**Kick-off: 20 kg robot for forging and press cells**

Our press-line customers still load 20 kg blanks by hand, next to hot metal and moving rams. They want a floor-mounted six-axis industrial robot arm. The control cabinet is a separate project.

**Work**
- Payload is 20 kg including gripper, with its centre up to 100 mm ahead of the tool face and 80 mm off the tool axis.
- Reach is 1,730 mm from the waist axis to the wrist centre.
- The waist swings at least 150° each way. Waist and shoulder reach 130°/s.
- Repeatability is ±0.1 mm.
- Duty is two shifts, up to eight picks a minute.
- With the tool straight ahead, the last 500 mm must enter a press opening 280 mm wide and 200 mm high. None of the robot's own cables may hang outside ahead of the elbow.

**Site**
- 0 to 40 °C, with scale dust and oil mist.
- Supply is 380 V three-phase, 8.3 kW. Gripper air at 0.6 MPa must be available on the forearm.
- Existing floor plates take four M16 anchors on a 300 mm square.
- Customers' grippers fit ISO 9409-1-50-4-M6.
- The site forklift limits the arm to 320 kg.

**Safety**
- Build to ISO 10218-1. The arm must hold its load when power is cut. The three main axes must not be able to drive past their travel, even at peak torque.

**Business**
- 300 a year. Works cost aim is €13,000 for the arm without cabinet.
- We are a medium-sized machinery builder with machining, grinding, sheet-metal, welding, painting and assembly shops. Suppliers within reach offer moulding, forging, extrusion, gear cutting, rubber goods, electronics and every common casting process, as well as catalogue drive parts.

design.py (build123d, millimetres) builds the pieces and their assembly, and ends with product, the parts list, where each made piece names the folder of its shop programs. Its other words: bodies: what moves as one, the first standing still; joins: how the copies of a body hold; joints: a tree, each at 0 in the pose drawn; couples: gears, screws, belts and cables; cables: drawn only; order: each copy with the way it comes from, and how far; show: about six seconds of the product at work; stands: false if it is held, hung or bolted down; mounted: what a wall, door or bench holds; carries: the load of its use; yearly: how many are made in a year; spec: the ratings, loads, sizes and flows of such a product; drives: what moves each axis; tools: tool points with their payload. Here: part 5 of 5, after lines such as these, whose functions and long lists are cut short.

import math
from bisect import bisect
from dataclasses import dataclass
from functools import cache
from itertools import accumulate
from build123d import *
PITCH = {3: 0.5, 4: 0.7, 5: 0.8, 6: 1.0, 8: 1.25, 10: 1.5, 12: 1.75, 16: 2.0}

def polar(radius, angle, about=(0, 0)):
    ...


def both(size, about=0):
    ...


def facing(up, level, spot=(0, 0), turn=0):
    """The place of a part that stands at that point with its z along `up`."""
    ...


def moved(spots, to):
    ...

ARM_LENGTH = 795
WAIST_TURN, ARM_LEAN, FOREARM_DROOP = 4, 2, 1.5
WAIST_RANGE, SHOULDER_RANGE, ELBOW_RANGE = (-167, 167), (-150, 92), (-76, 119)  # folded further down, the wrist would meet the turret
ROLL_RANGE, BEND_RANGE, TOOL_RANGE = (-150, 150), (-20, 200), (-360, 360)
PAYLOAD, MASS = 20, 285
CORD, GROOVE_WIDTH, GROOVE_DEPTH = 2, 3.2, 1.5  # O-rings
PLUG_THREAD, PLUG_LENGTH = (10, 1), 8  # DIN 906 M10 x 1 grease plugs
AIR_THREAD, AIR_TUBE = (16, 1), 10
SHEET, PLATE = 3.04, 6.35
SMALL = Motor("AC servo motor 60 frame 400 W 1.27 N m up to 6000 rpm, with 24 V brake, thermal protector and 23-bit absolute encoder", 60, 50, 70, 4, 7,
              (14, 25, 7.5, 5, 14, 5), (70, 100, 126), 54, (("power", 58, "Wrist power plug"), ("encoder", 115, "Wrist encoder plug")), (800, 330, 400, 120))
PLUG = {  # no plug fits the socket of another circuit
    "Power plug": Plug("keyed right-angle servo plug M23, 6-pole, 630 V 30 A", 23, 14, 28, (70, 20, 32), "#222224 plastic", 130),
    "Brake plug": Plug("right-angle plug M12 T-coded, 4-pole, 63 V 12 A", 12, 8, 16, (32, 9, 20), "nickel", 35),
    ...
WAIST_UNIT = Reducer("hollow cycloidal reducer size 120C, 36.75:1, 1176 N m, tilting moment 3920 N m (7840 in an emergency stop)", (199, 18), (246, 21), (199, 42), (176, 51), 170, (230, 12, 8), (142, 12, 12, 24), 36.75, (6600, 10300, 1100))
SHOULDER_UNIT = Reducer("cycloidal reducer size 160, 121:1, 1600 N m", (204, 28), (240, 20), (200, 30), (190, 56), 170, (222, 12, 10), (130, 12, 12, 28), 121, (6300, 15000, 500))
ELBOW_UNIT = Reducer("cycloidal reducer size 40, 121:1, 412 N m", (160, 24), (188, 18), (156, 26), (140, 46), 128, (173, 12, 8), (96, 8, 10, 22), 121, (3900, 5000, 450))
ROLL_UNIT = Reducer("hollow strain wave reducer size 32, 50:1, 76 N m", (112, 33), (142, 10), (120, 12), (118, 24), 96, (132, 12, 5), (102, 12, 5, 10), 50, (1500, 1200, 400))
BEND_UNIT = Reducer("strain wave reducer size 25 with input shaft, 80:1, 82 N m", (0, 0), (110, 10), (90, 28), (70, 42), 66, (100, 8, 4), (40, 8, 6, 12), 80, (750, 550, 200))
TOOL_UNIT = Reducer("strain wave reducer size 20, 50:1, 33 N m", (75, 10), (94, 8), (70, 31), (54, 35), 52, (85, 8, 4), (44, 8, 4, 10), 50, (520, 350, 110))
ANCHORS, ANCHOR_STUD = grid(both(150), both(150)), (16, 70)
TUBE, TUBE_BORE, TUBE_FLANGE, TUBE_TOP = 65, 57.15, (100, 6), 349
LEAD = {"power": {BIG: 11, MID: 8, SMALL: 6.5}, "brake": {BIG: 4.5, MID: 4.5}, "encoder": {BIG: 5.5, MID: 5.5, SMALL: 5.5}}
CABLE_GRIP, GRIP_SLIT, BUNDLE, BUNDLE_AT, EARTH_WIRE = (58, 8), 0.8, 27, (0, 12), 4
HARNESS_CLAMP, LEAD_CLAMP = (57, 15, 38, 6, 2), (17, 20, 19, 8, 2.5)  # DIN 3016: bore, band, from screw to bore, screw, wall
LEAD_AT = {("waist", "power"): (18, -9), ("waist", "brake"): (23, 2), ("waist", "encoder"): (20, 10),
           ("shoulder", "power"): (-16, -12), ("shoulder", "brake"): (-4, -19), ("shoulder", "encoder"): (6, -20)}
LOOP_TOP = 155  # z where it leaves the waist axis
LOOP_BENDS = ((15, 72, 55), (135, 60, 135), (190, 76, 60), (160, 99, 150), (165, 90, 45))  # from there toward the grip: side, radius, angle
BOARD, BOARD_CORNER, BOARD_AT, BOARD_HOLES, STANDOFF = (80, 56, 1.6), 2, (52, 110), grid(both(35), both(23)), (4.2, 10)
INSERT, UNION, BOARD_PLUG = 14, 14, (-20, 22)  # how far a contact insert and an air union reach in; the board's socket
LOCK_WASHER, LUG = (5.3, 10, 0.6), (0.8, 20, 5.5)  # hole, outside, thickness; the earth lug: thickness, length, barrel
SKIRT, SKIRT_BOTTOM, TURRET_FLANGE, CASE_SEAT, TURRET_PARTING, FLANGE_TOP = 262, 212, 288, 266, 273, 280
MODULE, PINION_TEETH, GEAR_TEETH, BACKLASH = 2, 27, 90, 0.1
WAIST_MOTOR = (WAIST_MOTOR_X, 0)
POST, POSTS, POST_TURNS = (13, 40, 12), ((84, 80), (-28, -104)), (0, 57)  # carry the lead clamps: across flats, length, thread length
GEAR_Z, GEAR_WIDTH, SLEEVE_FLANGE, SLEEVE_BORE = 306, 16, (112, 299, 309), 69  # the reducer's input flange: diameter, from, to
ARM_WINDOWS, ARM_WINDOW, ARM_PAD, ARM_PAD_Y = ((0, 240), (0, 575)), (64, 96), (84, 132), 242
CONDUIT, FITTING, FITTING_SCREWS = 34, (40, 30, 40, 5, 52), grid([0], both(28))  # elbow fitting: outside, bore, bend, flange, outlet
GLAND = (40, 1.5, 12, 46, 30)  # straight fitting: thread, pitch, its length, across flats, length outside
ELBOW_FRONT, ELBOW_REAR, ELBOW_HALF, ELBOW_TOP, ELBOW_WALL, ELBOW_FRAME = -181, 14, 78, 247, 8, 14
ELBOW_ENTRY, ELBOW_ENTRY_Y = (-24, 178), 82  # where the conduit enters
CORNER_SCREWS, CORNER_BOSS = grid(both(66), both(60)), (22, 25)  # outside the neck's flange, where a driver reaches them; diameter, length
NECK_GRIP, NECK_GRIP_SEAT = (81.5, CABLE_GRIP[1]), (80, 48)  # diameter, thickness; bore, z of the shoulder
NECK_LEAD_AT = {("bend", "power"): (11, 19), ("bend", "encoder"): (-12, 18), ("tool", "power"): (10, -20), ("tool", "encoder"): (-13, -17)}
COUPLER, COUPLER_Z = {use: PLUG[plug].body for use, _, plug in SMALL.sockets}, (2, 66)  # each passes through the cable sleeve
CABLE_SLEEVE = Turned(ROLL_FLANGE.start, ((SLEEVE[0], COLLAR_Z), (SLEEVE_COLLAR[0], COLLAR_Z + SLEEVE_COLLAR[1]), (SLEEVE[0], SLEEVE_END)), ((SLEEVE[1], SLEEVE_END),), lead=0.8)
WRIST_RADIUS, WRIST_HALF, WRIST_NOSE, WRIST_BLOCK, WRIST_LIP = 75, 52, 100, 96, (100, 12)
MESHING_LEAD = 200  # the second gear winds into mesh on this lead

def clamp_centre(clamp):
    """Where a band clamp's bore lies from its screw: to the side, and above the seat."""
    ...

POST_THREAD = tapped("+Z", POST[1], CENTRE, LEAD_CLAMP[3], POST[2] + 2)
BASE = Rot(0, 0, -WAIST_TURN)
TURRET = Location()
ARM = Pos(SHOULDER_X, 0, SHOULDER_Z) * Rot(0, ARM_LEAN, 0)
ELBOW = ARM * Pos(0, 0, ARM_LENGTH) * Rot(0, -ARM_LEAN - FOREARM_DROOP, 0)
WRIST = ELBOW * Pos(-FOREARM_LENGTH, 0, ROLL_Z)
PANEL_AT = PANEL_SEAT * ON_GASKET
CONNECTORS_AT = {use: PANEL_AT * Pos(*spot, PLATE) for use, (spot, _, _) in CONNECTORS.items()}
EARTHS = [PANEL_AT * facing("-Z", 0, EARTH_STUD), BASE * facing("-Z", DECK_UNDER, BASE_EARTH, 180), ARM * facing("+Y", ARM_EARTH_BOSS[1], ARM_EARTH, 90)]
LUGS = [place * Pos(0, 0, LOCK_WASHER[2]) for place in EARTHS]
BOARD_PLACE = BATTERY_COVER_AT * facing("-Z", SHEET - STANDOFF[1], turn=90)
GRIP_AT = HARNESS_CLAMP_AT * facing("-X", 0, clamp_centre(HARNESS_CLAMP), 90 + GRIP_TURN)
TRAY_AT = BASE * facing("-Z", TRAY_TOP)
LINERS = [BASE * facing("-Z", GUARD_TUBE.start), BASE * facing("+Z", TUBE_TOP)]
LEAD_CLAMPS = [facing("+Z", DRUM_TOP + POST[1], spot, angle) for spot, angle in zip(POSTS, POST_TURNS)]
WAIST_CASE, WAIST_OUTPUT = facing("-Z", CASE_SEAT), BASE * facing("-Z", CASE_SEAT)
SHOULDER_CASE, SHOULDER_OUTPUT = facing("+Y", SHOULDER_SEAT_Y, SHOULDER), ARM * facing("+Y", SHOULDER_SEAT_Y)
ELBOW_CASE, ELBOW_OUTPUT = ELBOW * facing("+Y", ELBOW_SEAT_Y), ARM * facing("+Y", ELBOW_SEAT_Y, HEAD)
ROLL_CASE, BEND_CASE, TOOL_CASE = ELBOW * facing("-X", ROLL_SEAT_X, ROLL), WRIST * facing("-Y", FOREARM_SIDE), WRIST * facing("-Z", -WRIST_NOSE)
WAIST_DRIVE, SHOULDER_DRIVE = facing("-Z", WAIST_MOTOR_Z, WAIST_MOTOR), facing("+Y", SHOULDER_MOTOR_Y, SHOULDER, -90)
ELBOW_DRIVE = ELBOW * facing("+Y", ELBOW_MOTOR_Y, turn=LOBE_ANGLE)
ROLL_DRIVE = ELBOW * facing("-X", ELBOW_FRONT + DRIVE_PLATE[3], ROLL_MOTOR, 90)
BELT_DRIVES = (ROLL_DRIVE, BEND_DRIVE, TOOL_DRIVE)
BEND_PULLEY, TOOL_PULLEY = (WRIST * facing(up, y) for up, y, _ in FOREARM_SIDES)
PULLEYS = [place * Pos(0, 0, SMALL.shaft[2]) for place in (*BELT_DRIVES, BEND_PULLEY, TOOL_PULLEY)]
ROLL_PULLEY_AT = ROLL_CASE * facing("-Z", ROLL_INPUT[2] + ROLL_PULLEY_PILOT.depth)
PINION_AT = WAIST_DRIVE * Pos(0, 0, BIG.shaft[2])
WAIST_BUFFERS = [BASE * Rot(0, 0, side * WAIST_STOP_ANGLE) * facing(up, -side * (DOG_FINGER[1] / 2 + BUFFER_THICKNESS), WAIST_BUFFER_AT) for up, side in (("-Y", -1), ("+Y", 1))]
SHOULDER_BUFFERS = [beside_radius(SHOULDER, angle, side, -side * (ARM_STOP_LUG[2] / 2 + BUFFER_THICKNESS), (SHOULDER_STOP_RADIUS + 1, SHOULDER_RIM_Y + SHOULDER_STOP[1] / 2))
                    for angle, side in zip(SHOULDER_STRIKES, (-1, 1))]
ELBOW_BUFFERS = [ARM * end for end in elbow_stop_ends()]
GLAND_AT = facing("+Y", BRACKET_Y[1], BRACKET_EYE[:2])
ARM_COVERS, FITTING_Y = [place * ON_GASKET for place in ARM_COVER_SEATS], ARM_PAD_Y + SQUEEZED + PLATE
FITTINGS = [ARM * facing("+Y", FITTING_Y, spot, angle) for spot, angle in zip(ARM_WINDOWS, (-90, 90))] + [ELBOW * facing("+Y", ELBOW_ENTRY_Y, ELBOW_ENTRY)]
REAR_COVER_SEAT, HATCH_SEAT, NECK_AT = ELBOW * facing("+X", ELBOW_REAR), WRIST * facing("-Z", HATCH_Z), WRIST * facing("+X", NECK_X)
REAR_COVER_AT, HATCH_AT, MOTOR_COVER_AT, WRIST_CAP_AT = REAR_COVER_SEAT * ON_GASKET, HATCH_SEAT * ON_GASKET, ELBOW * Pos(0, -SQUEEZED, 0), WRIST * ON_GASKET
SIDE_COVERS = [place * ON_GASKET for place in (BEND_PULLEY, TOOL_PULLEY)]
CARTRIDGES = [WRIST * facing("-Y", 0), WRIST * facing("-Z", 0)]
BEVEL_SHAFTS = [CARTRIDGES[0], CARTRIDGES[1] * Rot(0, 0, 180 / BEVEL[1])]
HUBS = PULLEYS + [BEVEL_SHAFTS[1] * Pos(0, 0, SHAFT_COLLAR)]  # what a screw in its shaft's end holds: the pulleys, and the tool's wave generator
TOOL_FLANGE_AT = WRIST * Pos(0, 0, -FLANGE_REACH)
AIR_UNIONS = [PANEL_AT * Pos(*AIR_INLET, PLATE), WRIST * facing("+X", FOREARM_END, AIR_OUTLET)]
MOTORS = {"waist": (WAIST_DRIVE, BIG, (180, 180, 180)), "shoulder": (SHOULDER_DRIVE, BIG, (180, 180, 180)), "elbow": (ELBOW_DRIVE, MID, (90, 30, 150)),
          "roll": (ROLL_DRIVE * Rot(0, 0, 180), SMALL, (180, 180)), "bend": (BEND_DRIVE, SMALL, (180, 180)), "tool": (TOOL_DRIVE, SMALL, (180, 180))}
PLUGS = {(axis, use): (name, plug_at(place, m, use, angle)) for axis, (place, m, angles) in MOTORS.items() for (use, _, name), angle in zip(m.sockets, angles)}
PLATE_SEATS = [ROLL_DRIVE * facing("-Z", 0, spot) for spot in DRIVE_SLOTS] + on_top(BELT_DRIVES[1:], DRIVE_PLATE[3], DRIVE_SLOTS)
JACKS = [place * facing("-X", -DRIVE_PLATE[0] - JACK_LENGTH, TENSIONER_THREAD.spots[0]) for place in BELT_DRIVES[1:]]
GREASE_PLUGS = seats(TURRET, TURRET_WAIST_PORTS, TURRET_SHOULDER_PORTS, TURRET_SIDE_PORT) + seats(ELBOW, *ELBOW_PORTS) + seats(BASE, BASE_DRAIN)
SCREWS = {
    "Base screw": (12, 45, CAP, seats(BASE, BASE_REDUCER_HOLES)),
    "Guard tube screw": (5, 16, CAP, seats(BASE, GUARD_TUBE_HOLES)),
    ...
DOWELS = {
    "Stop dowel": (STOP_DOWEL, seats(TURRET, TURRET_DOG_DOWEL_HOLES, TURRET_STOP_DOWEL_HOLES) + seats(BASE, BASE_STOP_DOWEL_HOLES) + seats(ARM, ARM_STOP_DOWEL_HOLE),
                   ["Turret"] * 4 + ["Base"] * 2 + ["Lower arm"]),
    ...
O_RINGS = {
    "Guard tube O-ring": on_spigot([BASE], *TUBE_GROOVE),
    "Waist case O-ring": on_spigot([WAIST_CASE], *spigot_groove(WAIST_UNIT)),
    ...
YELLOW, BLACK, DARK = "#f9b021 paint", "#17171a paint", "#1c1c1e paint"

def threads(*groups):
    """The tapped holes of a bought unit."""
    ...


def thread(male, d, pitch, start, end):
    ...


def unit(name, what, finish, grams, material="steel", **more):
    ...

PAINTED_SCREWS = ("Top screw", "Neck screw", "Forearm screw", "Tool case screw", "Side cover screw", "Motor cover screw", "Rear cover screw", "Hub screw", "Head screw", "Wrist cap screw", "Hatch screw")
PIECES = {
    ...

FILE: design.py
    **unit("Signal connector", "heavy-duty connector size 10B, bulkhead housing with gasket, hood, crimp insert 42 x 10 A, screen clamps", "#8a8c8e paint", 480, "aluminium"),
    **{name: piece for name, plug in PLUG.items() for piece in unit(name, plug.name, plug.finish, plug.grams, "zinc", threads=thread(False, plug.thread, 1, 0, plug.socket)).values()},
    **unit("Power coupler", "keyed in-line plug and socket M15, 9-pole, screened, 630 V 14 A", "nickel", 60, "zinc"),
    **unit("Encoder coupler", "in-line plug and socket M12 A-coded, 8-pole, screened, 30 V 2 A", "nickel", 45, "zinc"),
    **unit("Conduit elbow", "flanged 90 degree elbow for conduit NW 29, with gasket and strain relief", "black plastic", 60, "PA6"),
    **unit("Conduit gland", "straight gland M40 x 1.5 for conduit NW 29, with strain relief", "black plastic", 35, "PA6", threads=thread(True, *GLAND[:2], 0, -GLAND[2])),
    **unit("Gland nut", "lock nut M40 x 1.5", "black plastic", 8, "PA6", threads=thread(False, *GLAND[:2], 0, 6)),
    **unit("Air union", "push-in bulkhead union M16 x 1 for 10 mm tube, 10 bar", "nickel", 35, "brass", threads=thread(True, *AIR_THREAD, 0, -UNION)),
    **unit("Earth lock washer", "serrated lock washer DIN 6798 A 5.3", "zinc steel", 0.3),
    **unit("Earth lug", "crimped ring terminal M5 for a 4 mm2 earth wire", "tin", 2, "copper"),
    **{name: piece for name in ("Grease plug", "Oil plug", "Inspection plug")
       for piece in unit(name, "screw plug DIN 906 M10 x 1", "blackened steel", 4, threads=thread(True, *PLUG_THREAD, 0, -PLUG_LENGTH)).values()},
    **unit("Harness clamp", "band clamp DIN 3016, 57 x 15", "zinc steel", 30),
    **unit("Lead clamp", "rubber-lined cable clamp DIN 3016, 17 x 20", "black rubber", 20),
    **unit("Clamp post", "hexagon spacer M8 x 40, male and female", "zinc steel", 45, threads=threads(POST_THREAD) + thread(True, POST_THREAD.d, POST_THREAD.pitch, 0, -POST[2])),
    **unit("Cross pin", "spring pin ISO 8752 4 x 30", "blackened steel", 2),  # drawn closed, as it sits in its hole
    **unit("Anchor stud", "chemical floor anchor M16", "blackened steel", 110, threads=thread(True, ANCHOR_STUD[0], PITCH[ANCHOR_STUD[0]], ANCHOR_STUD[1], 0)),
    "Anchor washer": {"bought": "ISO7089 M16", "finish": "blackened steel"},
    "Anchor nut": {"bought": "ISO4032 M16", "finish": "blackened steel"}, "Standoff": {"bought": "STANDOFF M3x10"},
    **{name: {"bought": f"ISO2338 {d}x{length}"} for name, ((d, length), _, _) in DOWELS.items() if name != "Stop dowel"},
    **unit("Stop dowel", "hardened dowel pin ISO 8734 12 m6 x 30", "steel", 26),
    "Drive plate washer": {"bought": "ISO7089 M5"}, "Jack nut": {"bought": "ISO4032 M3"},
    **{name: {"bought": f"ORING {hole:g}x{CORD}"} for name, (hole, _) in O_RINGS.items()},
    **{name: {"bought": f"{kind} M{size}x{length}", "finish": YELLOW if name in PAINTED_SCREWS else "blackened steel"}
       for name, (size, length, kind, _) in SCREWS.items()},
}


def copies(name, *numbers):
    """Copies by number; without numbers, all the screws of that name, or the only copy."""
    return [f"{name}-{k}" for k in numbers or range(1, len(SCREWS[name][3]) + 1 if name in SCREWS else 2)]


def run(name, first, last):
    return copies(name, *range(first, last + 1))


def every(*names):
    return [copy for name in names for copy in copies(name)]


def numbered(k, *names):
    return [f"{name}-{k}" for name in names]


def fixed_parts(name, k=1):
    return numbered(k, f"{name} stator", f"{name} brake", f"{name} encoder")


def plug_copy(axis, use):
    name, _ = PLUGS[axis, use]
    return f"{name}-{[key for key, (kind, _) in PLUGS.items() if kind == name].index((axis, use)) + 1}"


def plugs_of(*axes):
    return [plug_copy(axis, use) for axis, use in PLUGS if axis in axes]

RETAINERS = ["Shaft washer-1", *run("Pulley disc", 1, 4), "Shaft washer-2"]  # on the hubs' ends
BEVEL_GEARS = every("Left-hand bevel gear", "Right-hand bevel gear")


def pulley_set(k):
    return numbered(k, "Belt pulley", "Pulley screw") + [RETAINERS[k - 1]]


def belt_drive(k):
    """What stands still of wrist motor k and its mounting."""
    fours = [copy for name in ("Wrist motor screw", "Drive plate washer", "Drive plate screw") for copy in run(name, 4 * k - 3, 4 * k)]
    return fixed_parts("Wrist motor", k) + numbered(k, "Drive plate", "Wrist power plug", "Wrist encoder plug") + fours


def bevel_shaft_set(k):
    return numbered(k, "Bevel shaft", "Cross pin", "Bearing spacer", "Lock nut", "Shaft key") + [BEVEL_GEARS[k - 1]] + copies("Bevel bearing inner ring", 2 * k - 1, 2 * k)


def pairs(*names):
    return [copy for name in names for copy in run(name, 1, 2)]


BODIES = {
    "base": every("Base", "Waist reducer output"),
    "turret": every("Turret", "Waist reducer case", "Waist case screw", "Waist case O-ring", "Centre bearing outer ring", "Waist lip seal", "Waist dog", "Dog screw",
                    "Waist motor seat", "Motor seat screw", "Waist motor O-ring", "Waist motor screw", "Conduit bracket", "Bracket screw", "Conduit gland", "Gland nut",
                    "Shoulder reducer case", "Shoulder case screw", "Shoulder case O-ring", "Shoulder motor O-ring", "Shoulder motor screw", "Shoulder stop screw", "Input lip seal",
                    "Motor seat O-ring", "Lead clamp screw")
    + fixed_parts("Large motor", 1) + fixed_parts("Large motor", 2) + plugs_of("waist", "shoulder") + run("Grease plug", 1, 5) + run("Stop dowel", 1, 4)
    + pairs("Shoulder stop", "Shoulder buffer", "Clamp post", "Lead clamp"),
    "lower arm": every("Lower arm", "Shoulder reducer output", "Shoulder output O-ring", "Hub screw", "Elbow reducer output", "Elbow output O-ring", "Head screw",
                       "Elbow stop", "Elbow stop screw", "Buffer screw", "Arm cover screw") + run("Fitting screw", 1, 4) + ["Stop dowel-7"]
    + pairs("Elbow buffer", "Arm cover", "Conduit elbow", "Arm cover gasket", "Small blanking screw") + numbered(3, "Earth lock washer", "Earth lug", "Earth screw"),
    "elbow": every("Elbow housing", "Elbow reducer case", "Elbow case screw", "Elbow case O-ring", "Elbow motor O-ring", "Elbow motor screw", "Elbow motor cover",
                   "Motor cover screw", "Elbow rear cover", "Rear cover screw", "Roll housing", "Roll reducer case", "Roll case screw", "Roll housing screw", "Roll belt",
                   "Top screw", "Roll housing seal", "Motor cover gasket", "Rear cover gasket", "Inspection plug", "Large blanking screw")
    + fixed_parts("Elbow motor") + plugs_of("elbow") + belt_drive(1) + ["Input lip seal-2", "Conduit elbow-3"] + run("Fitting screw", 5, 6)
    + pairs("Roll housing dowel") + run("Grease plug", 6, 7) + run("Small blanking screw", 3, 5),
    "forearm": every("Forearm", "Roll reducer output", "Roll flange", "Roll flange screw", "Cable sleeve", "Neck", "Neck screw", "Forearm screw", "Bend reducer case",
                     "Bend case screw", "Wrist bearing outer ring", "Bend belt", "Tool belt", "Tensioner screw", "Jack screw", "Side cover screw", "Forearm hatch", "Hatch screw",
                     "Hatch gasket", "Neck grip", "Neck plate", "Neck plate screw", "Neck plate dowel", "Bearing carrier", "Carrier screw") + run("Small blanking screw", 6, 9)
    + belt_drive(2) + belt_drive(3) + ["Air union-2"] + pairs("Tensioner", "Jack nut", "Side cover", "Side cover gasket", "Roll flange dowel", "Power coupler", "Encoder coupler"),
    "wrist": every("Wrist housing", "Bend reducer output", "Bend output O-ring", "Wrist screw", "Wrist bearing inner ring", "Cartridge screw", "Tool reducer case", "Tool case screw",
                   "Wrist cap", "Wrist cap screw", "Wrist cap gasket", "Tool case O-ring") + run("Bevel bearing outer ring", 1, 4)
    + pairs("Bevel cartridge", "Cartridge shim", "Cartridge O-ring", "Bevel lip seal", "Oil plug"),
    "flange": every("Tool flange", "Tool reducer output", "Tool flange screw", "Tool flange dowel"),
    "centre gear": every("Centre gear", "Waist reducer input", "Centre gear screw", "Centre bearing inner ring"),
    "waist rotor": every("Large motor rotor", "Waist pinion", "Pinion washer", "Pinion screw"),
    "shoulder rotor": ["Large motor rotor-2"] + every("Shoulder reducer input", "Shoulder input screw"),
    "elbow rotor": every("Elbow motor rotor", "Elbow reducer input", "Elbow input screw"),
    "roll input": every("Roll reducer input", "Roll pulley", "Roll pulley screw"),
    "roll rotor": ["Wrist motor rotor-1"] + pulley_set(1),
    "bend input": ["Bend reducer input-1"] + pulley_set(4),
    "bend rotor": ["Wrist motor rotor-2"] + pulley_set(2),
    "nose shaft": bevel_shaft_set(2) + ["Tool reducer input-1", "Shaft washer-2", "Pulley screw-6"],
    "cross shaft": bevel_shaft_set(1) + pulley_set(5),
    "tool rotor": ["Wrist motor rotor-3"] + pulley_set(3),
}

JOINS = [[a, b, "press"] for a, b in (
    ("Centre bearing inner ring-1", "Centre gear-1"), ("Waist lip seal-1", "Turret-1"), ("Input lip seal-1", "Turret-1"), ("Input lip seal-2", "Elbow housing-1"),
    ("Cable sleeve-1", "Roll flange-1"), ("Neck grip-1", "Neck-1"), ("Wrist bearing outer ring-1", "Bearing carrier-1"),
    *[(copy, "Battery cover-1") for copy in run("Standoff", 1, 4)], *[(copy, "Guard tube-1") for copy in pairs("Tube liner")],
    *[(copy, "Neck grip-1") for copy in pairs("Power coupler", "Encoder coupler")],
    *[(f"{name}-{k}", f"{host}-1") for name, (_, _, hosts) in DOWELS.items() for k, host in enumerate(hosts, 1)],
    *[(f"Bevel bearing inner ring-{k}", f"Bevel shaft-{(k + 1) // 2}") for k in range(1, 5)], *[numbered(k, "Bevel lip seal", "Bevel cartridge") for k in (1, 2)],
    *[numbered(k, name, "Bevel shaft") for name in ("Cross pin", "Shaft key", "Bearing spacer") for k in (1, 2)])]
JOINS += [[copy, "Waist stop-1", "glue"] for copy in pairs("Waist buffer")] + [[*numbered(k, "Shoulder buffer", "Shoulder stop"), "glue"] for k in (1, 2)]
JOINS += [[copy, "Harness clamp-1", "clamp"] for copy in pairs("Cable grip")] + [[copy, "Guard tube-1", "snap"] for copy in pairs("Tube liner")]


def heading(place, local=(0, 0, 1)):
    """A direction in that place's frame, seen from the floor."""
    return ((place * Pos(*local)).position - place.position).normalized()


def hinge(name, on, moves, place, limits=None, posed=0):
    joint = {"name": name, "type": "hinge", "on": on, "moves": moves, "at": tuple(place.position), "axis": tuple(heading(place))}
    return joint | ({"range": [limit - posed for limit in limits]} if limits else {})


JOINTS = [
    hinge("waist", "base", "turret", Pos(0, 0, CASE_SEAT), WAIST_RANGE, WAIST_TURN),
    hinge("shoulder", "turret", "lower arm", SHOULDER_CASE, SHOULDER_RANGE, ARM_LEAN),
    hinge("elbow", "lower arm", "elbow", ELBOW_CASE, ELBOW_RANGE, -ARM_LEAN - FOREARM_DROOP),
    hinge("roll", "elbow", "forearm", ROLL_CASE, ROLL_RANGE),
    hinge("bend", "forearm", "wrist", WRIST * facing("+Y", 0), BEND_RANGE),
    hinge("tool", "wrist", "flange", TOOL_CASE, TOOL_RANGE),
    *[hinge(name, on, name, place) for name, on, place in (
        ("centre gear", "turret", Pos(0, 0, GEAR_Z)), ("waist rotor", "turret", Pos(*WAIST_MOTOR, GEAR_Z)), ("shoulder rotor", "turret", SHOULDER_DRIVE),
        ("elbow rotor", "elbow", ELBOW_DRIVE), ("roll input", "elbow", ROLL_PULLEY_AT), ("roll rotor", "elbow", PULLEYS[0]), ("bend input", "forearm", PULLEYS[3]),
        ("bend rotor", "forearm", PULLEYS[1]), ("nose shaft", "wrist", CARTRIDGES[1] * Pos(0, 0, WRIST_HALF)), ("cross shaft", "wrist", CARTRIDGES[0] * Pos(0, 0, WRIST_HALF)),
        ("tool rotor", "forearm", PULLEYS[2]))],
]


def through_unit(follows, axis, ratio):
    return {"follows": follows, "drive": axis.lower(), "ratio": ratio, "between": [f"{axis} reducer input-1", f"{axis} reducer output-1"], "unit": True}


COUPLES = [
    through_unit("centre gear", "Waist", -WAIST_UNIT.ratio),
    {"follows": "waist rotor", "drive": "centre gear", "ratio": -GEAR_TEETH / PINION_TEETH, "between": ["Waist pinion-1", "Centre gear-1"]},
    through_unit("shoulder rotor", "Shoulder", SHOULDER_UNIT.ratio),
    through_unit("elbow rotor", "Elbow", -ELBOW_UNIT.ratio),
    through_unit("roll input", "Roll", -ROLL_UNIT.ratio),
    {"follows": "roll rotor", "drive": "roll input", "between": ["Belt pulley-1", "Roll pulley-1"], "belt": "Roll belt-1"},
    through_unit("bend input", "Bend", -BEND_UNIT.ratio),
    {"follows": "bend rotor", "drive": "bend input", "between": ["Belt pulley-2", "Belt pulley-4"], "belt": "Bend belt-1"},
    through_unit("nose shaft", "Tool", -TOOL_UNIT.ratio),
    {"follows": "cross shaft", "drive": "nose shaft", "ratio": -1, "between": BEVEL_GEARS},
    # The cross shaft is carried round by the wrist, so this rotor also turns with the bend, one to one; the controller allows for it
    {"follows": "tool rotor", "drive": "cross shaft", "between": ["Belt pulley-3", "Belt pulley-5"], "belt": "Tool belt-1"},
]

# At the joint: the lesser of what the motor gives through its gearing and what the reducer bears
DRIVES = [{"joint": joint, "by": numbered(k, f"{name} stator", f"{name} rotor"), "rated": rated, "peak": peak, "speed": speed, "brake": True} | ({"with": "bend"} if joint == "tool" else {})
          for joint, name, k, rated, peak, speed in (
              ("waist", "Large motor", 1, 980, 2450, 147), ("shoulder", "Large motor", 2, 1450, 3600, 148), ("elbow", "Elbow motor", 1, 412, 1030, 214),
              ("roll", "Wrist motor", 1, 68, 200, 375), ("bend", "Wrist motor", 2, 71, 178, 412), ("tool", "Wrist motor", 3, 33, 73, 600))]


# Each lead is made up and tested on the bench: a plug or coupler at one end, crimp contacts at the other, and a mark where each clamp takes it
TORSION_CABLE, AIR_LINE = "torsion-rated robot cable, PUR sheath, +-360 degrees a metre", f"polyurethane air tube {AIR_TUBE} x 6.5"
LEAD_FINISH = {"power": "black rubber", "brake": "grey plastic", "encoder": "grey plastic"}
IN_CLAMP = {"power": (0, -2.9), "brake": (-3.4, 4.6), "encoder": (2.8, 4.8)}


def stations(body, place, *rows):
    """Points of a cable's way and its direction there, given in that place's frame."""
    return [(body, (place * Pos(*row[:3])).position, heading(place, row[3:])) for row in rows]


def backward(route):
    return [(body, spot, -along) for body, spot, along in route[::-1]]


def lane(route, d, angle, radius=0):
    """The way of one lead in the bundle, which is laid up round the air tube."""
    out, side = [], heading(BASE, (0, 1, 0))
    u, v = polar(radius or (AIR_TUBE + d) / 2 + 0.2, angle)
    for body, spot, along in route:
        side = (side - along * side.dot(along)).normalized()
        out.append((body, spot + side * u + along.cross(side) * v, along))
    return out


def through_fitting(body, place):
    """Into a conduit elbow's mouth and out of its flange."""
    _, _, bend, flange, outlet = FITTING
    x, z = polar(bend, 135, (bend, flange))
    return stations(body, place, (outlet, 0, flange + bend, -1, 0, 0), (bend, 0, flange + bend, -1, 0, 0), (x, 0, z, -1, 0, -1), (0, 0, flange, 0, 0, -1), (0, 0, -PLATE, 0, 0, -1))


@cache
def slack_loop():
    """Sections of the harness, with z along it: through the grip, round the loop and onto the waist axis."""
    places = [BASE * Pos(0, 0, LOOP_TOP)]
    for side, radius, angle in LOOP_BENDS:
        centre, steps = Rot(0, 0, side) * Pos(radius, 0), math.ceil(angle / 30)
        places += [places[-1] * centre * Rot(0, -angle * k / steps, 0) * centre.inverse() for k in range(1, steps + 1)]
    return [GRIP_AT * Pos(0, 0, z) for z in both(CABLE_GRIP[1] + 1)] + places[::-1]


def up_the_waist(route):
    """From the grip in the base, round the slack loop and up the guard tube to this way, which starts at the tube's top.

    From the grip to its clamp or gland on the turret a lead lies loose, greased and untied, so the waist twists that whole length."""
    x, y, _ = route[0][1]
    return [station for place in slack_loop() for station in stations("base", place, (x, y, 0, 0, 0, 1))] + route


def at_tube_top(spot):
    return stations("turret", TURRET, (*spot, TUBE_TOP, 0, 0, 1))


def in_neck(spot, *levels):
    return stations("forearm", NECK_AT, *[(*spot, z, 0, 0, -1) for z in levels])


CONDUIT_Y = FITTING_Y + FITTING[2] + FITTING[3]
SHOULDER_LOOP = (stations("turret", GLAND_AT, (0, 0, GLAND[4], 0, 0, 1))
                 + stations("turret", TURRET, (11, 245, 340, -0.4, 0.65, -0.65), (-65, 287, 300, -1, 0.2, -0.05), (-156, CONDUIT_Y + 4, 355, -0.5, 0, 0.85))
                 + stations("lower arm", ARM, (0, CONDUIT_Y, 0, 0, 0, 1)) + through_fitting("lower arm", FITTINGS[0])[:1])
ELBOW_LOOP = (backward(through_fitting("lower arm", FITTINGS[1])[:1]) + stations("lower arm", ARM, (28, CONDUIT_Y, ARM_LENGTH, 0.25, 0, 1))
              + stations("elbow", ELBOW, (105, 293, 99, 0.65, -0.4, 0.65), (130, 203, 162, -0.25, -0.9, 0.3)) + through_fitting("elbow", FITTINGS[2])[:1])
TO_ARM = (at_tube_top(BUNDLE_AT) + stations("turret", TURRET, (13, 56, 394, 0.3, 1, 0)) + stations("turret", GLAND_AT, (0, 0, -GLAND[2] - 4, 0, 0, 1))
          + SHOULDER_LOOP + through_fitting("lower arm", FITTINGS[0])[1:])
TO_ELBOW = (TO_ARM + stations("lower arm", ARM, (0, 190, ARM_WINDOWS[0][1] + 52, 0, 0, 1), (0, 190, ARM_WINDOWS[1][1] - 52, 0, 0, 1))
            + backward(through_fitting("lower arm", FITTINGS[1])[1:]) + ELBOW_LOOP + through_fitting("elbow", FITTINGS[2])[1:]
            + stations("elbow", ELBOW, (ELBOW_ENTRY[0], ELBOW_HALF - ELBOW_WALL - 4, ELBOW_ENTRY[1], 0, -1, 0)))
ROUND_THE_MOTOR = stations("elbow", ELBOW, (-24, 0, 172, 0, -1, -0.25), (-42, -42, 136, -0.65, -0.2, -0.72))
TO_FOREARM = (TO_ELBOW + ROUND_THE_MOTOR + stations("elbow", ELBOW, (-95, -24, 113, -0.85, 0.5, -0.1))
              + stations("forearm", NECK_AT, (0, 0, CABLE_SLEEVE.end + 6, 0, 0, -1), (0, 0, CABLE_SLEEVE.start - 2, 0, 0, -1)))


def from_insert(connector, spot):
    return stations("base", CONNECTORS_AT[connector], (*spot, -INSERT, 0, 0, -1))


def into_plug(body, axis, use):
    name, place = PLUGS[axis, use]
    height, _, length = PLUG[name].outlet
    return stations(body, place, (length, 0, height, -1, 0, 0))


def into_lug(body, place):
    return stations(body, place, (-LUG[1], 0, LUG[2] / 2 + 0.2, 1, 0, 0))


def cable(d, finish, route, **more):
    return {"d": d, "finish": finish, **more, "through": [[body, tuple(spot), tuple(along)] for body, spot, along in route]}


def from_contact(use, contact):
    return from_insert("signal" if use == "encoder" else "power", contact)


def lead(axis, use, contact, route):
    """From its contact in the connector, up the waist and along this way to the motor's plug."""
    return cable(LEAD[use][MOTORS[axis][1]], LEAD_FINISH[use], from_contact(use, contact) + up_the_waist(route) + into_plug(route[-1][0], axis, use), bought=TORSION_CABLE)


def elbow_lead(axis, use, contact, trunk, angle, *rows):
    """Along the bundle, and past these points in the elbow."""
    return lead(axis, use, contact, lane(trunk, LEAD[use][MOTORS[axis][1]], angle) + stations("elbow", ELBOW, *rows))


def wrist_leads(axis, use, contact, angle, *rows):
    """One along the bundle to the coupler in the neck, and the forearm's own, with a loop to spare, from there past these points to the plug."""
    d, spot, (front, rear) = LEAD[use][SMALL], NECK_LEAD_AT[axis, use], COUPLER_Z
    return (cable(d, LEAD_FINISH[use], from_contact(use, contact) + up_the_waist(lane(TO_FOREARM, d, angle)) + in_neck(spot, rear), bought=TORSION_CABLE),
            cable(d, LEAD_FINISH[use], in_neck(spot, front) + stations("forearm", WRIST, *rows) + into_plug("forearm", axis, use)))


def turret_lead(axis, use, contact, bend, *rows):
    """Out of the guard tube over this bend, through the motor's clamp on the turret, and past these points."""
    (y, z), = moved([IN_CLAMP[use]], clamp_centre(LEAD_CLAMP))
    place, along = (LEAD_CLAMPS[0], 1) if axis == "waist" else (LEAD_CLAMPS[1], -1)
    clamped = stations("turret", place, *[(along * x, y, z, along, 0, 0) for x in both(LEAD_CLAMP[1] / 2)])
    return lead(axis, use, contact, at_tube_top(LEAD_AT[axis, use]) + stations("turret", TURRET, bend) + clamped + stations("turret", TURRET, *rows))


def earth_wire(contact, route, **more):
    return cable(EARTH_WIRE, "#8fb21e plastic", from_insert("power", contact) + route, **more)


CABLES = [
    cable(CONDUIT, "black plastic", SHOULDER_LOOP),
    cable(CONDUIT, "black plastic", ELBOW_LOOP),
    turret_lead("waist", "power", (-9, 7), (29, 46, 398, 0.15, 1, 0.05), (190, 106, 418, 0.85, 0, 0.5), (246, 72, 461, 0.35, -0.9, 0.3)),
    turret_lead("waist", "brake", (9, 24), (36, 50, 408, 0.2, 1, 0.1), (165, 94, 450, 0.55, -0.05, 0.83), (194, 66, 503, 0.25, -0.8, 0.5)),
    turret_lead("waist", "encoder", (-8, 22), (30, 58, 412, 0.25, 1, 0.1), (152, 100, 462, 0.35, -0.05, 0.93), (172, 78, 538, 0.15, -0.65, 0.75)),
    turret_lead("shoulder", "power", (-9, -6), (-23, -50, 390, -0.25, -0.95, 0.1), (-92, -122, 371, -0.9, 0.15, -0.42)),
    turret_lead("shoulder", "brake", (9, 16), (-14, -56, 398, -0.3, -0.92, 0.25), (-98, -148, 410, -0.85, -0.45, 0.15)),
    turret_lead("shoulder", "encoder", (8, 22), (-14, -52, 404, -0.45, -0.85, 0.25), (-92, -178, 426, -0.6, -0.75, 0.3)),
    elbow_lead("elbow", "power", (9, -4), TO_ELBOW + ROUND_THE_MOTOR[:1], 0, (-50, -28, 125, -0.6, 0, -0.8), (-92, -40, 76, -0.4, -0.8, -0.4)),
    elbow_lead("elbow", "brake", (9, 8), TO_ELBOW + ROUND_THE_MOTOR[:1], 40, (-55, -30, 128, -0.6, -0.1, -0.8), (-93, -76, 84, 0, -1, 0), (-72, -121, 84, 0.6, -0.8, 0)),
    elbow_lead("elbow", "encoder", (-8, 8), TO_ELBOW + ROUND_THE_MOTOR[:1], 78, (-62, -22, 120, -0.7, -0.1, -0.7), (-111, -76, 59, 0, -1, -0.1), (-96, -135, 30, 0.4, -0.8, -0.45)),
    elbow_lead("roll", "power", (-9, -16), TO_ELBOW, 120, (-62, 46, 160, -0.9, 0.15, -0.4), (-100, 48, 137, -0.75, -0.3, -0.45)),
    elbow_lead("roll", "encoder", (8, 8), TO_ELBOW, 160, (-38, 46, 152, -0.45, 0, -0.9)),
    *wrist_leads("bend", "power", (-9, 21), 200, (335, 10, 30, -0.8, 0, 0.6), (290, 12, 56, -1, 0.2, 0.1)),
    *wrist_leads("bend", "encoder", (-8, -6), 240, (335, -12, 28, -0.8, -0.1, 0.6), (290, -24, 56, -1, -0.15, 0)),
    *wrist_leads("tool", "power", (9, -16), 280, (325, 14, -38, -0.85, 0.1, -0.5), (278, 17, -54, -0.95, -0.35, -0.1), (261, -10, -57, 0, -1, 0), (289, -38, -57, 1, 0, 0.1)),
    *wrist_leads("tool", "encoder", (8, -6), 320, (328, -10, -32, -0.85, 0.15, -0.45), (283, -6, -41, -0.9, 0.4, -0.1), (269, 19, -47, 0.15, 1, -0.15), (294, 41, -49, 1, 0, 0.15)),
    cable(AIR_TUBE, "blue plastic", stations("base", AIR_UNIONS[0], (0, 0, -UNION, 0, 0, -1)) + stations("base", BASE, (190, 22, 72, 0, -0.8, 0.6)) + up_the_waist(TO_FOREARM)
          + in_neck((0, 0), NECK_GRIP_SEAT[1] + 1, COUPLER_Z[0]) + stations("forearm", WRIST, (348, 0, 0, -1, 0, 0), (306, 36, 22, 0, 0.85, 0.5))
          + stations("forearm", AIR_UNIONS[1], (0, 0, -UNION, 0, 0, 1)), bought=AIR_LINE),
    earth_wire((4, -34), stations("base", BASE, (182, -32, 59, 0.15, -0.7, -0.7), (232, -21, 41, 0.4, 0.9, 0.2)) + into_lug("base", LUGS[0])),
    earth_wire((-2, 34), stations("base", BASE, (150, -4, 138, -1, 0.05, 0.1), (104, 0, 160, -0.5, 0, 0.85)) + into_lug("base", LUGS[1])),
    earth_wire((-6, -34), up_the_waist(lane(TO_ARM, EARTH_WIRE, 60, (BUNDLE - EARTH_WIRE) / 2)) + stations("lower arm", ARM, (0, 196, 206, 0, -0.8, -0.6), (0, 170, 203, 0, -0.75, 0.65))
               + into_lug("lower arm", LUGS[2]), bought=TORSION_CABLE),
    cable(3, "red plastic", from_insert("signal", (0, -22)) + stations("base", BASE, (196, -20, 58, -0.3, 0.95, 0), (196, 44, 80, 0.3, 0.9, 0.3))
          + stations("base", BOARD_PLACE, (*BOARD_PLUG, BOARD[2] + 7, 0, 0, -1))),
]

# ---------------------------------------------------------------- The order of assembly


def put(names, place=None, travel=300, local=(0, 0, 1)):
    """One step: the copies come from the side to which that place's z (or another direction in it) points."""
    step = {"put": [names] if isinstance(names, str) else names}
    return step if place is None else step | {"from": tuple(heading(place, local)), "travel": travel}


def put_back(names, place, travel=300):
    return put(names, place, travel, (0, 0, -1))


def drive_in(name, first=1, last=0, travel=200):
    places = SCREWS[name][3]
    return put(run(name, first, last or len(places)), places[first - 1], travel)


def routed(name, place, *moves):
    return {"put": [name], "path": [tuple(heading(place, move) * Vector(*move).length) for move in moves]}


def stretched(name, k=1):
    """An O-ring is stretched over its spigot into the groove."""
    return {"put": copies(name, k), "in_place": "opened"}


def group(name, *steps):
    return {"group": name, "steps": list(steps)}


def whole_motor(name, k=1):
    return put(fixed_parts(name, k) + copies(f"{name} rotor", k))


def whole_reducer(axis):
    return every(f"{axis} reducer case", f"{axis} reducer output", f"{axis} reducer input")


def cycloidal_unit(axis, output, *more):
    return group(f"{axis.lower()} unit", put(whole_reducer(axis)), stretched(f"{axis} case O-ring"), put(f"{axis} output O-ring-1", output, 30), *more)


def plugs_on(axis):
    return [put(plug_copy(axis, use), place, 120) for (motor_of, use), (_, place) in PLUGS.items() if motor_of == axis]


def plugs_in(axis, place, *moves):
    """Plugs that come in along these moves, and then go down on their sockets."""
    return [{"put": [plug_copy(axis, use)], "path": [tuple(heading(seat) * (PLUG[name].socket + 0.5)), *routed(name, place, *moves)["path"]]}
            for (motor_of, use), (name, seat) in PLUGS.items() if motor_of == axis]


def pulley_on(k):
    return put(f"Belt pulley-{k}", PULLEYS[k - 1], 60)


def disc_on(k):
    return [put(RETAINERS[k - 1], HUBS[k - 1], 60), drive_in("Pulley screw", k, k, 60)]


def earth_on(k):
    return [put(f"Earth lock washer-{k}", EARTHS[k - 1], 220), put(f"Earth lug-{k}", EARTHS[k - 1], 220), drive_in("Earth screw", k, k, 220)]


def motor_unit(k, *more):
    place = BELT_DRIVES[k - 1]
    return group(f"wrist motor {k}", whole_motor("Wrist motor", k), put(f"Drive plate-{k}", place, 60), drive_in("Wrist motor screw", 4 * k - 3, 4 * k), *more)


def plate_screws(k):
    return [put(run("Drive plate washer", 4 * k - 3, 4 * k), PLATE_SEATS[4 * k - 1], 160), drive_in("Drive plate screw", 4 * k - 3, 4 * k)]


def cartridge(k):
    """Each bearing is pressed on by its inner ring; the outer rings slide into their seats."""
    place, shaft = CARTRIDGES[k - 1], BEVEL_SHAFTS[k - 1]
    rings = lambda j: numbered(j, "Bevel bearing inner ring", "Bevel bearing outer ring")
    return [group(f"bevel shaft {k}", put(f"Bevel shaft-{k}"), put_back(BEVEL_GEARS[k - 1], shaft, 40), put(f"Cross pin-{k}", shaft, 40, (1, 0, 0)),
                  put(rings(2 * k - 1), place, 80), put(f"Bearing spacer-{k}", place, 80)),
            group(f"cartridge {k}", put(f"Bevel cartridge-{k}"), put_back(f"Cartridge shim-{k}", place, 30), stretched("Cartridge O-ring", k), put_back(f"Bevel lip seal-{k}", place, 40),
                  put_back(f"@bevel shaft {k}", place, 100), put(rings(2 * k), place, 50), put(f"Lock nut-{k}", place, 40), put(f"Shaft key-{k}", shaft, 40, (1, 0, 0)))]


def forearm_side(k, belt):
    """Motor, belt and tensioner on one side of the forearm."""
    place = BELT_DRIVES[k]
    return [put(f"@wrist motor {k + 1}", place, 200), *plate_screws(k + 1), pulley_on(k + 1), pulley_on(k + 3), put(belt, place, 60), *disc_on(k + 1), *disc_on(k + 3),
            put(f"@tensioner {k}", place, 60), drive_in("Tensioner screw", 2 * k - 1, 2 * k, 60)]


def tensioner(k):
    return group(f"tensioner {k}", put(f"Jack screw-{k}"), put_back(f"Jack nut-{k}", JACKS[k - 1], 30), put_back(f"Tensioner-{k}", JACKS[k - 1], 30))


def side_cover_on(k):
    return [put(f"Side cover gasket-{k}", SIDE_COVERS[k - 1], 60), put(f"Side cover-{k}", SIDE_COVERS[k - 1], 60), drive_in("Side cover screw", 5 * k - 4, 5 * k, 60)]


def fitting_on(k):
    return [put(f"Conduit elbow-{k}", FITTINGS[k - 1], 100), drive_in("Fitting screw", 2 * k - 1, 2 * k)]


def dowel_in(name, first, last, place, travel=200):
    return put(run(name, first, last), place, travel)


# The rooms of the gears are filled with grease, and the wrist with oil, before the robot is run; that is no step here
ORDER = [
    # The turret with the waist's reducer
    cycloidal_unit("Waist", WAIST_OUTPUT, put("Centre gear-1", TURRET, 60), drive_in("Centre gear screw", travel=60),
                   put(every("Centre bearing inner ring", "Centre bearing outer ring"), TURRET, 60)),
    group("turret", put("Turret-1"), put("Waist lip seal-1", TURRET, 320), put_back("@waist unit", TURRET, 150), drive_in("Waist case screw", travel=100),
          dowel_in("Stop dowel", 1, 2, WAIST_CASE, 100), put_back("Waist dog-1", TURRET, 80), drive_in("Dog screw", travel=100)),
    group("guard tube", put("Guard tube-1"), stretched("Guard tube O-ring"), *[put(copy, place, 100) for copy, place in zip(pairs("Tube liner"), LINERS)]),
    group("waist stop", put("Waist stop-1"), *[put(copy, place, 80) for copy, place in zip(pairs("Waist buffer"), WAIST_BUFFERS)]),
    put("Base-1"), put("Grease plug-8", GREASE_PLUGS[7], 80), dowel_in("Stop dowel", 5, 6, BASE, 120), put("@waist stop", BASE, 120), drive_in("Waist stop screw", travel=120),
    put("@turret", BASE, 60), drive_in("Base screw", travel=250), put_back("@guard tube", BASE, 370), drive_in("Guard tube screw", travel=250), *earth_on(2),
    # The shoulder's drive, then the waist's
    cycloidal_unit("Shoulder", SHOULDER_OUTPUT),
    *[group(f"shoulder stop {k}", put(f"Shoulder stop-{k}"), put(f"Shoulder buffer-{k}", SHOULDER_BUFFERS[k - 1], 30)) for k in (1, 2)],
    put(run("Grease plug", 1, 2), TURRET, 320), put(run("Grease plug", 3, 5), GREASE_PLUGS[2], 200),
    put_back("Input lip seal-1", SHOULDER_DRIVE, 200), put("@shoulder unit", SHOULDER_CASE, 200), drive_in("Shoulder case screw"), put_back("Shoulder motor O-ring-1", SHOULDER_DRIVE, 200),
    put_back(fixed_parts("Large motor", 2) + ["Large motor rotor-2"], SHOULDER_DRIVE, 260), drive_in("Shoulder motor screw", travel=260), drive_in("Shoulder input screw"),
    dowel_in("Stop dowel", 3, 4, SHOULDER_CASE), *[put(f"@shoulder stop {k}", SHOULDER_CASE, 120) for k in (1, 2)], drive_in("Shoulder stop screw"),
    put("Conduit bracket-1", TURRET, 320), drive_in("Bracket screw", travel=320), put("Conduit gland-1", GLAND_AT, 80), routed("Gland nut-1", TURRET, (0, -12, 0), (0, 0, 300)),
    group("motor seat", put("Waist motor seat-1"), put_back("Motor seat O-ring-1", TURRET, 30)),
    put("@motor seat", TURRET, 320), drive_in("Motor seat screw", travel=320), put("Waist motor O-ring-1", TURRET, 320),
    group("waist motor", whole_motor("Large motor"), put("Waist pinion-1", PINION_AT, 70), put("Pinion washer-1", PINION_AT, 30), drive_in("Pinion screw", travel=40)),
    put("@waist motor", TURRET, 360), drive_in("Waist motor screw", travel=320), put(pairs("Clamp post"), TURRET, 360),
    # The lower arm
    group("elbow stop", put("Elbow stop-1"), *[step for k in (1, 2) for step in (put(f"Elbow buffer-{k}", ELBOW_BUFFERS[k - 1], 40), drive_in("Buffer screw", 2 * k - 1, 2 * k, 40))]),
    group("lower arm", put("Lower arm-1"), put_back("Stop dowel-7", SHOULDER_CASE, 80), put_back("@elbow stop", SHOULDER_CASE, 60), drive_in("Elbow stop screw", travel=100),
          drive_in("Small blanking screw", 1, 2, 80)),
    put("@lower arm", SHOULDER_CASE, 150), drive_in("Hub screw"),
    # The elbow with its own drive and the forearm's; the roll motor is plugged on the bench
    cycloidal_unit("Elbow", ELBOW_OUTPUT), motor_unit(1, pulley_on(1), *disc_on(1), *plugs_on("roll")),
    group("roll unit", put(whole_reducer("Roll")), put("Roll flange dowel-2", ROLL_CASE, 30)),
    group("roll drive", put("Roll housing-1"), put("@roll unit", ROLL_CASE, 100), drive_in("Roll case screw", travel=60), put_back("Roll pulley-1", ROLL_CASE, 60),
          drive_in("Roll pulley screw", travel=60), put_back("Roll belt-1", ROLL_CASE, 60), put_back("Roll housing seal-1", ROLL_CASE, 30), put_back("@wrist motor 1", ROLL_DRIVE, 60),
          *plate_screws(1), put("Inspection plug-1", ELBOW_CASE, 40), drive_in("Small blanking screw", 5, 5, 100)),
    group("elbow", put("Elbow housing-1"), put("Grease plug-6", GREASE_PLUGS[5], 30), put("Grease plug-7", GREASE_PLUGS[6], 30), put_back("Input lip seal-2", ELBOW_DRIVE, 100),
          drive_in("Large blanking screw", travel=30), drive_in("Small blanking screw", 3, 4, 30),
          put("@elbow unit", ELBOW_CASE, 150), drive_in("Elbow case screw", travel=80), put_back("Elbow motor O-ring-1", ELBOW_DRIVE, 100),
          put_back(fixed_parts("Elbow motor") + ["Elbow motor rotor-1"], ELBOW_DRIVE, 150), drive_in("Elbow motor screw"), drive_in("Elbow input screw", travel=120),
          dowel_in("Roll housing dowel", 1, 2, ROLL_CASE, 30), put("@roll drive", ROLL_CASE, 160), drive_in("Roll housing screw", travel=120), drive_in("Top screw", travel=120)),
    put_back("@elbow", ELBOW_CASE, 150), drive_in("Head screw"),
    group("roll flange", put("Roll flange-1"), put("Cable sleeve-1", NECK_AT, 60), put_back("Roll flange dowel-1", NECK_AT, 30)),
    put("@roll flange", ROLL_CASE, 160), drive_in("Roll flange screw", travel=60), put("Neck-1", ROLL_CASE, 60), drive_in("Neck screw", travel=160),
    group("neck plate", put("Neck plate-1"), put("Neck plate dowel-1", NECK_AT, 40)), put("@neck plate", ROLL_CASE, 60), drive_in("Neck plate screw", travel=60),
    # The harness, with all covers open: each lead is drawn in from its plug or coupler toward the base, contacts first, and the covers are shut behind it
    group("neck grip", put("Neck grip-1"), put(pairs("Power coupler", "Encoder coupler"), NECK_AT, 80)), put("@neck grip", ROLL_CASE, 100),
    *plugs_on("elbow"), put_back("Motor cover gasket-1", ELBOW_DRIVE, 160), put_back("Elbow motor cover-1", ELBOW_DRIVE, 160), drive_in("Motor cover screw"),
    *fitting_on(3), *[routed(name, ELBOW, (5, 0, 0), (0, 0, 180)) for name in every("Rear cover gasket", "Elbow rear cover")], drive_in("Rear cover screw"),
    *earth_on(3), put(pairs("Arm cover gasket"), ARM_COVERS[0], 30), put(pairs("Arm cover"), ARM_COVERS[0], 30), drive_in("Arm cover screw", travel=40), *fitting_on(1), *fitting_on(2),
    *plugs_on("waist"), *plugs_in("shoulder", TURRET, (0, -200, 0)), put(pairs("Lead clamp"), TURRET, 200), drive_in("Lead clamp screw"),
    # The wrist in the forearm's fork; the forearm is wired on the bench, and plugged to the couplers as it is offered up to the neck
    *cartridge(1), *cartridge(2), motor_unit(2), motor_unit(3), tensioner(1), tensioner(2),
    group("bend unit", put(whole_reducer("Bend")), put("Bend output O-ring-1", BEND_CASE, 30)),
    group("carrier", put("Bearing carrier-1"), put_back(every("Wrist bearing inner ring", "Wrist bearing outer ring"), CARTRIDGES[0], 40)),
    group("tool unit", put(every("Tool reducer case", "Tool reducer output")), put("Tool flange dowel-1", TOOL_CASE, 30), stretched("Tool case O-ring")),
    group("wrist housing", put("Wrist housing-1"), put(pairs("Oil plug"), WRIST, 30, (1, 0, 0))),

    group("forearm", put("Forearm-1"), put("@wrist housing", WRIST, 200, (-1, 0, 0)), put("@bend unit", BEND_PULLEY, 80), drive_in("Bend case screw", travel=60),
          drive_in("Wrist screw"), put("@cartridge 1", CARTRIDGES[0], 140), drive_in("Cartridge screw", 1, 6, 80), put("@carrier", CARTRIDGES[0], 60), drive_in("Carrier screw", travel=60),
          put("@cartridge 2", CARTRIDGES[1], 140) | {"lead": MESHING_LEAD, "at": tuple(WRIST.position)}, drive_in("Cartridge screw", 7, 12, 100), put("Tool reducer input-1", TOOL_CASE, 60), *disc_on(6),
          put("@tool unit", TOOL_CASE, 60), drive_in("Tool case screw", travel=70), put("Tool flange-1", TOOL_CASE, 30), drive_in("Tool flange screw", travel=40),
          put("Wrist cap gasket-1", WRIST, 60), put("Wrist cap-1", WRIST, 60), drive_in("Wrist cap screw", travel=100), *forearm_side(1, "Bend belt-1"), *forearm_side(2, "Tool belt-1"),
          *plugs_in("bend", WRIST, (0, 0, -140)), *plugs_in("tool", WRIST, (0, 0, -42), (-70, 0, 0), (0, 0, -100)),
          put("Air union-2", AIR_UNIONS[1], 40), *side_cover_on(1), *side_cover_on(2), drive_in("Small blanking screw", 6, 9, 60)),
    put("@forearm", ROLL_CASE, 60), *[routed(f"Forearm screw-{k}", NECK_AT, (0, 0, 40), (2 * x, 2 * y, 0)) for k, (x, y) in enumerate(CORNER_SCREWS, 1)],
    put("Hatch gasket-1", HATCH_AT, 100), put("Forearm hatch-1", HATCH_AT, 100), drive_in("Hatch screw", travel=100),
    # With the waist at its zero, the slack loop is laid through the open foot and out of the window, and the tray goes under it
    put("Harness tray-1", TRAY_AT, 40), drive_in("Tray screw", travel=40),
    # The connector plate, where the leads are gripped and their contacts are clipped into the inserts; then the anchors
    group("connector plate", put("Connector plate-1"), put(every("Power connector", "Signal connector"), PANEL_AT, 40), drive_in("Connector screw", travel=100), put("Air union-1", PANEL_AT, 100),
          *earth_on(1), put_back("Harness bar-1", PANEL_AT, 40), drive_in("Harness bar screw", travel=100), put("Harness clamp-1", BASE, 140),
          put("Cable grip-1", GRIP_AT, 40), put("Cable grip-2", GRIP_AT, 40), drive_in("Harness clamp screw", travel=140)),
    put("Connector plate gasket-1", PANEL_AT, 60), put("@connector plate", PANEL_AT, 140), drive_in("Connector plate screw", travel=100),
    group("battery", put("Battery cover-1"), put(run("Standoff", 1, 4), PANEL_AT, 30), put("Battery board-1", BOARD_PLACE, 40), drive_in("Board screw", travel=40)),
    put("Battery cover gasket-1", PANEL_AT, 100), put("@battery", PANEL_AT, 100), drive_in("Battery cover screw", travel=100),
    *[routed(f"{name}-{k}", BASE, (0, 0, 60), (0, 2 * y, 0)) for name in ("Anchor stud", "Anchor washer", "Anchor nut") for k, (_, y) in enumerate(ANCHORS, 1)],
]

# Supply, from the cabinet (380 V three-phase, 8.3 kW), which holds the breaker and the fuse of each rail, through the two connectors:
#   servo drives 1 and 2, 380 V, 7 A rated and 21 A peak: six 40 A contacts of the power connector -> 4 x 2.5 mm2 -> M23 plugs of the waist and shoulder motors
#   servo drive 3, 380 V, 4 A and 12 A: three 16 A contacts -> 4 x 1.5 mm2 -> M23 plug of the elbow motor
#   servo drives 4 to 6, 220 V, 2.8 A and 8.4 A: nine 16 A contacts -> 4 x 0.75 mm2 with the brake pair -> M15 plugs of the roll, bend and tool motors
#   brake rail, 24 V, 4 A, one relay output a brake: six 10 A contacts -> 2 x 0.5 mm2 -> M12 T-coded plugs of motors 1 to 3; six 16 A contacts -> the power leads of motors 4 to 6
#   encoder rail, 5 V, 1 A, with each drive's serial input, which also brings the winding's temperature: 36 contacts of the signal connector -> three screened pairs
#     -> M17 plugs of motors 1 to 3, M12 A-coded plugs of motors 4 to 6
#   back-up rail, 3.6 V, 0.3 mA, limited to 35 mA: battery board -> signal connector -> the third pair of each encoder lead
#   protective earth: power connector -> lugs on the connector plate, the base and the lower arm, and the screen and fourth core of each power lead, which earth the other links
#   the stop buttons and the gate switch are wired to the cabinet's safety relay, which takes away drive torque and the brake rail
#   air, 0.6 MPa: union in the connector plate -> 10 mm tube -> union on the forearm
product = {
    "name": "Six-axis industrial robot arm, 20 kg, 1730 mm",
    "yearly": 300,
    "pieces": PIECES,
    "bodies": BODIES,
    "joins": JOINS,
    "joints": JOINTS,
    "couples": COUPLES,
    "drives": DRIVES,
    "tools": [{"on": "Tool flange-1", "at": tuple(TOOL_FLANGE_AT.position), "payload_kg": PAYLOAD}],
    "cables": CABLES,
    "order": ORDER,
    "show": [
        {"move": {"waist": 50, "shoulder": -42, "elbow": 8, "bend": 34, "tool": 50}, "seconds": 1.2},
        {"move": {"waist": 50, "shoulder": -54, "elbow": 6, "bend": 48, "tool": 50}, "seconds": 0.5},
        {"move": {"waist": 0, "shoulder": 8, "elbow": 14, "roll": 90, "bend": 130, "tool": 180}, "seconds": 1.3},
        {"move": {"waist": -80, "shoulder": -28, "elbow": 34, "roll": -80, "bend": 90, "tool": -200}, "seconds": 1.7},
        {"move": {"waist": 0, "shoulder": 0, "elbow": 0, "roll": 0, "bend": 0, "tool": 0}, "seconds": 1.3},
    ],
    "carries": [{"on": ["Tool flange-1"], "newtons": round(PAYLOAD * 9.81)}],
    "spec": {"grams": MASS * 1000, "volts": 380, "watts": 8300, "mates": [["Tool flange-1", "PCD 50"], ["Base-1", "holes 300"]]},
    "stands": False,  # it is bolted to the floor
    "mounted": ["Base-1"] + run("Anchor stud", 1, 4),
}
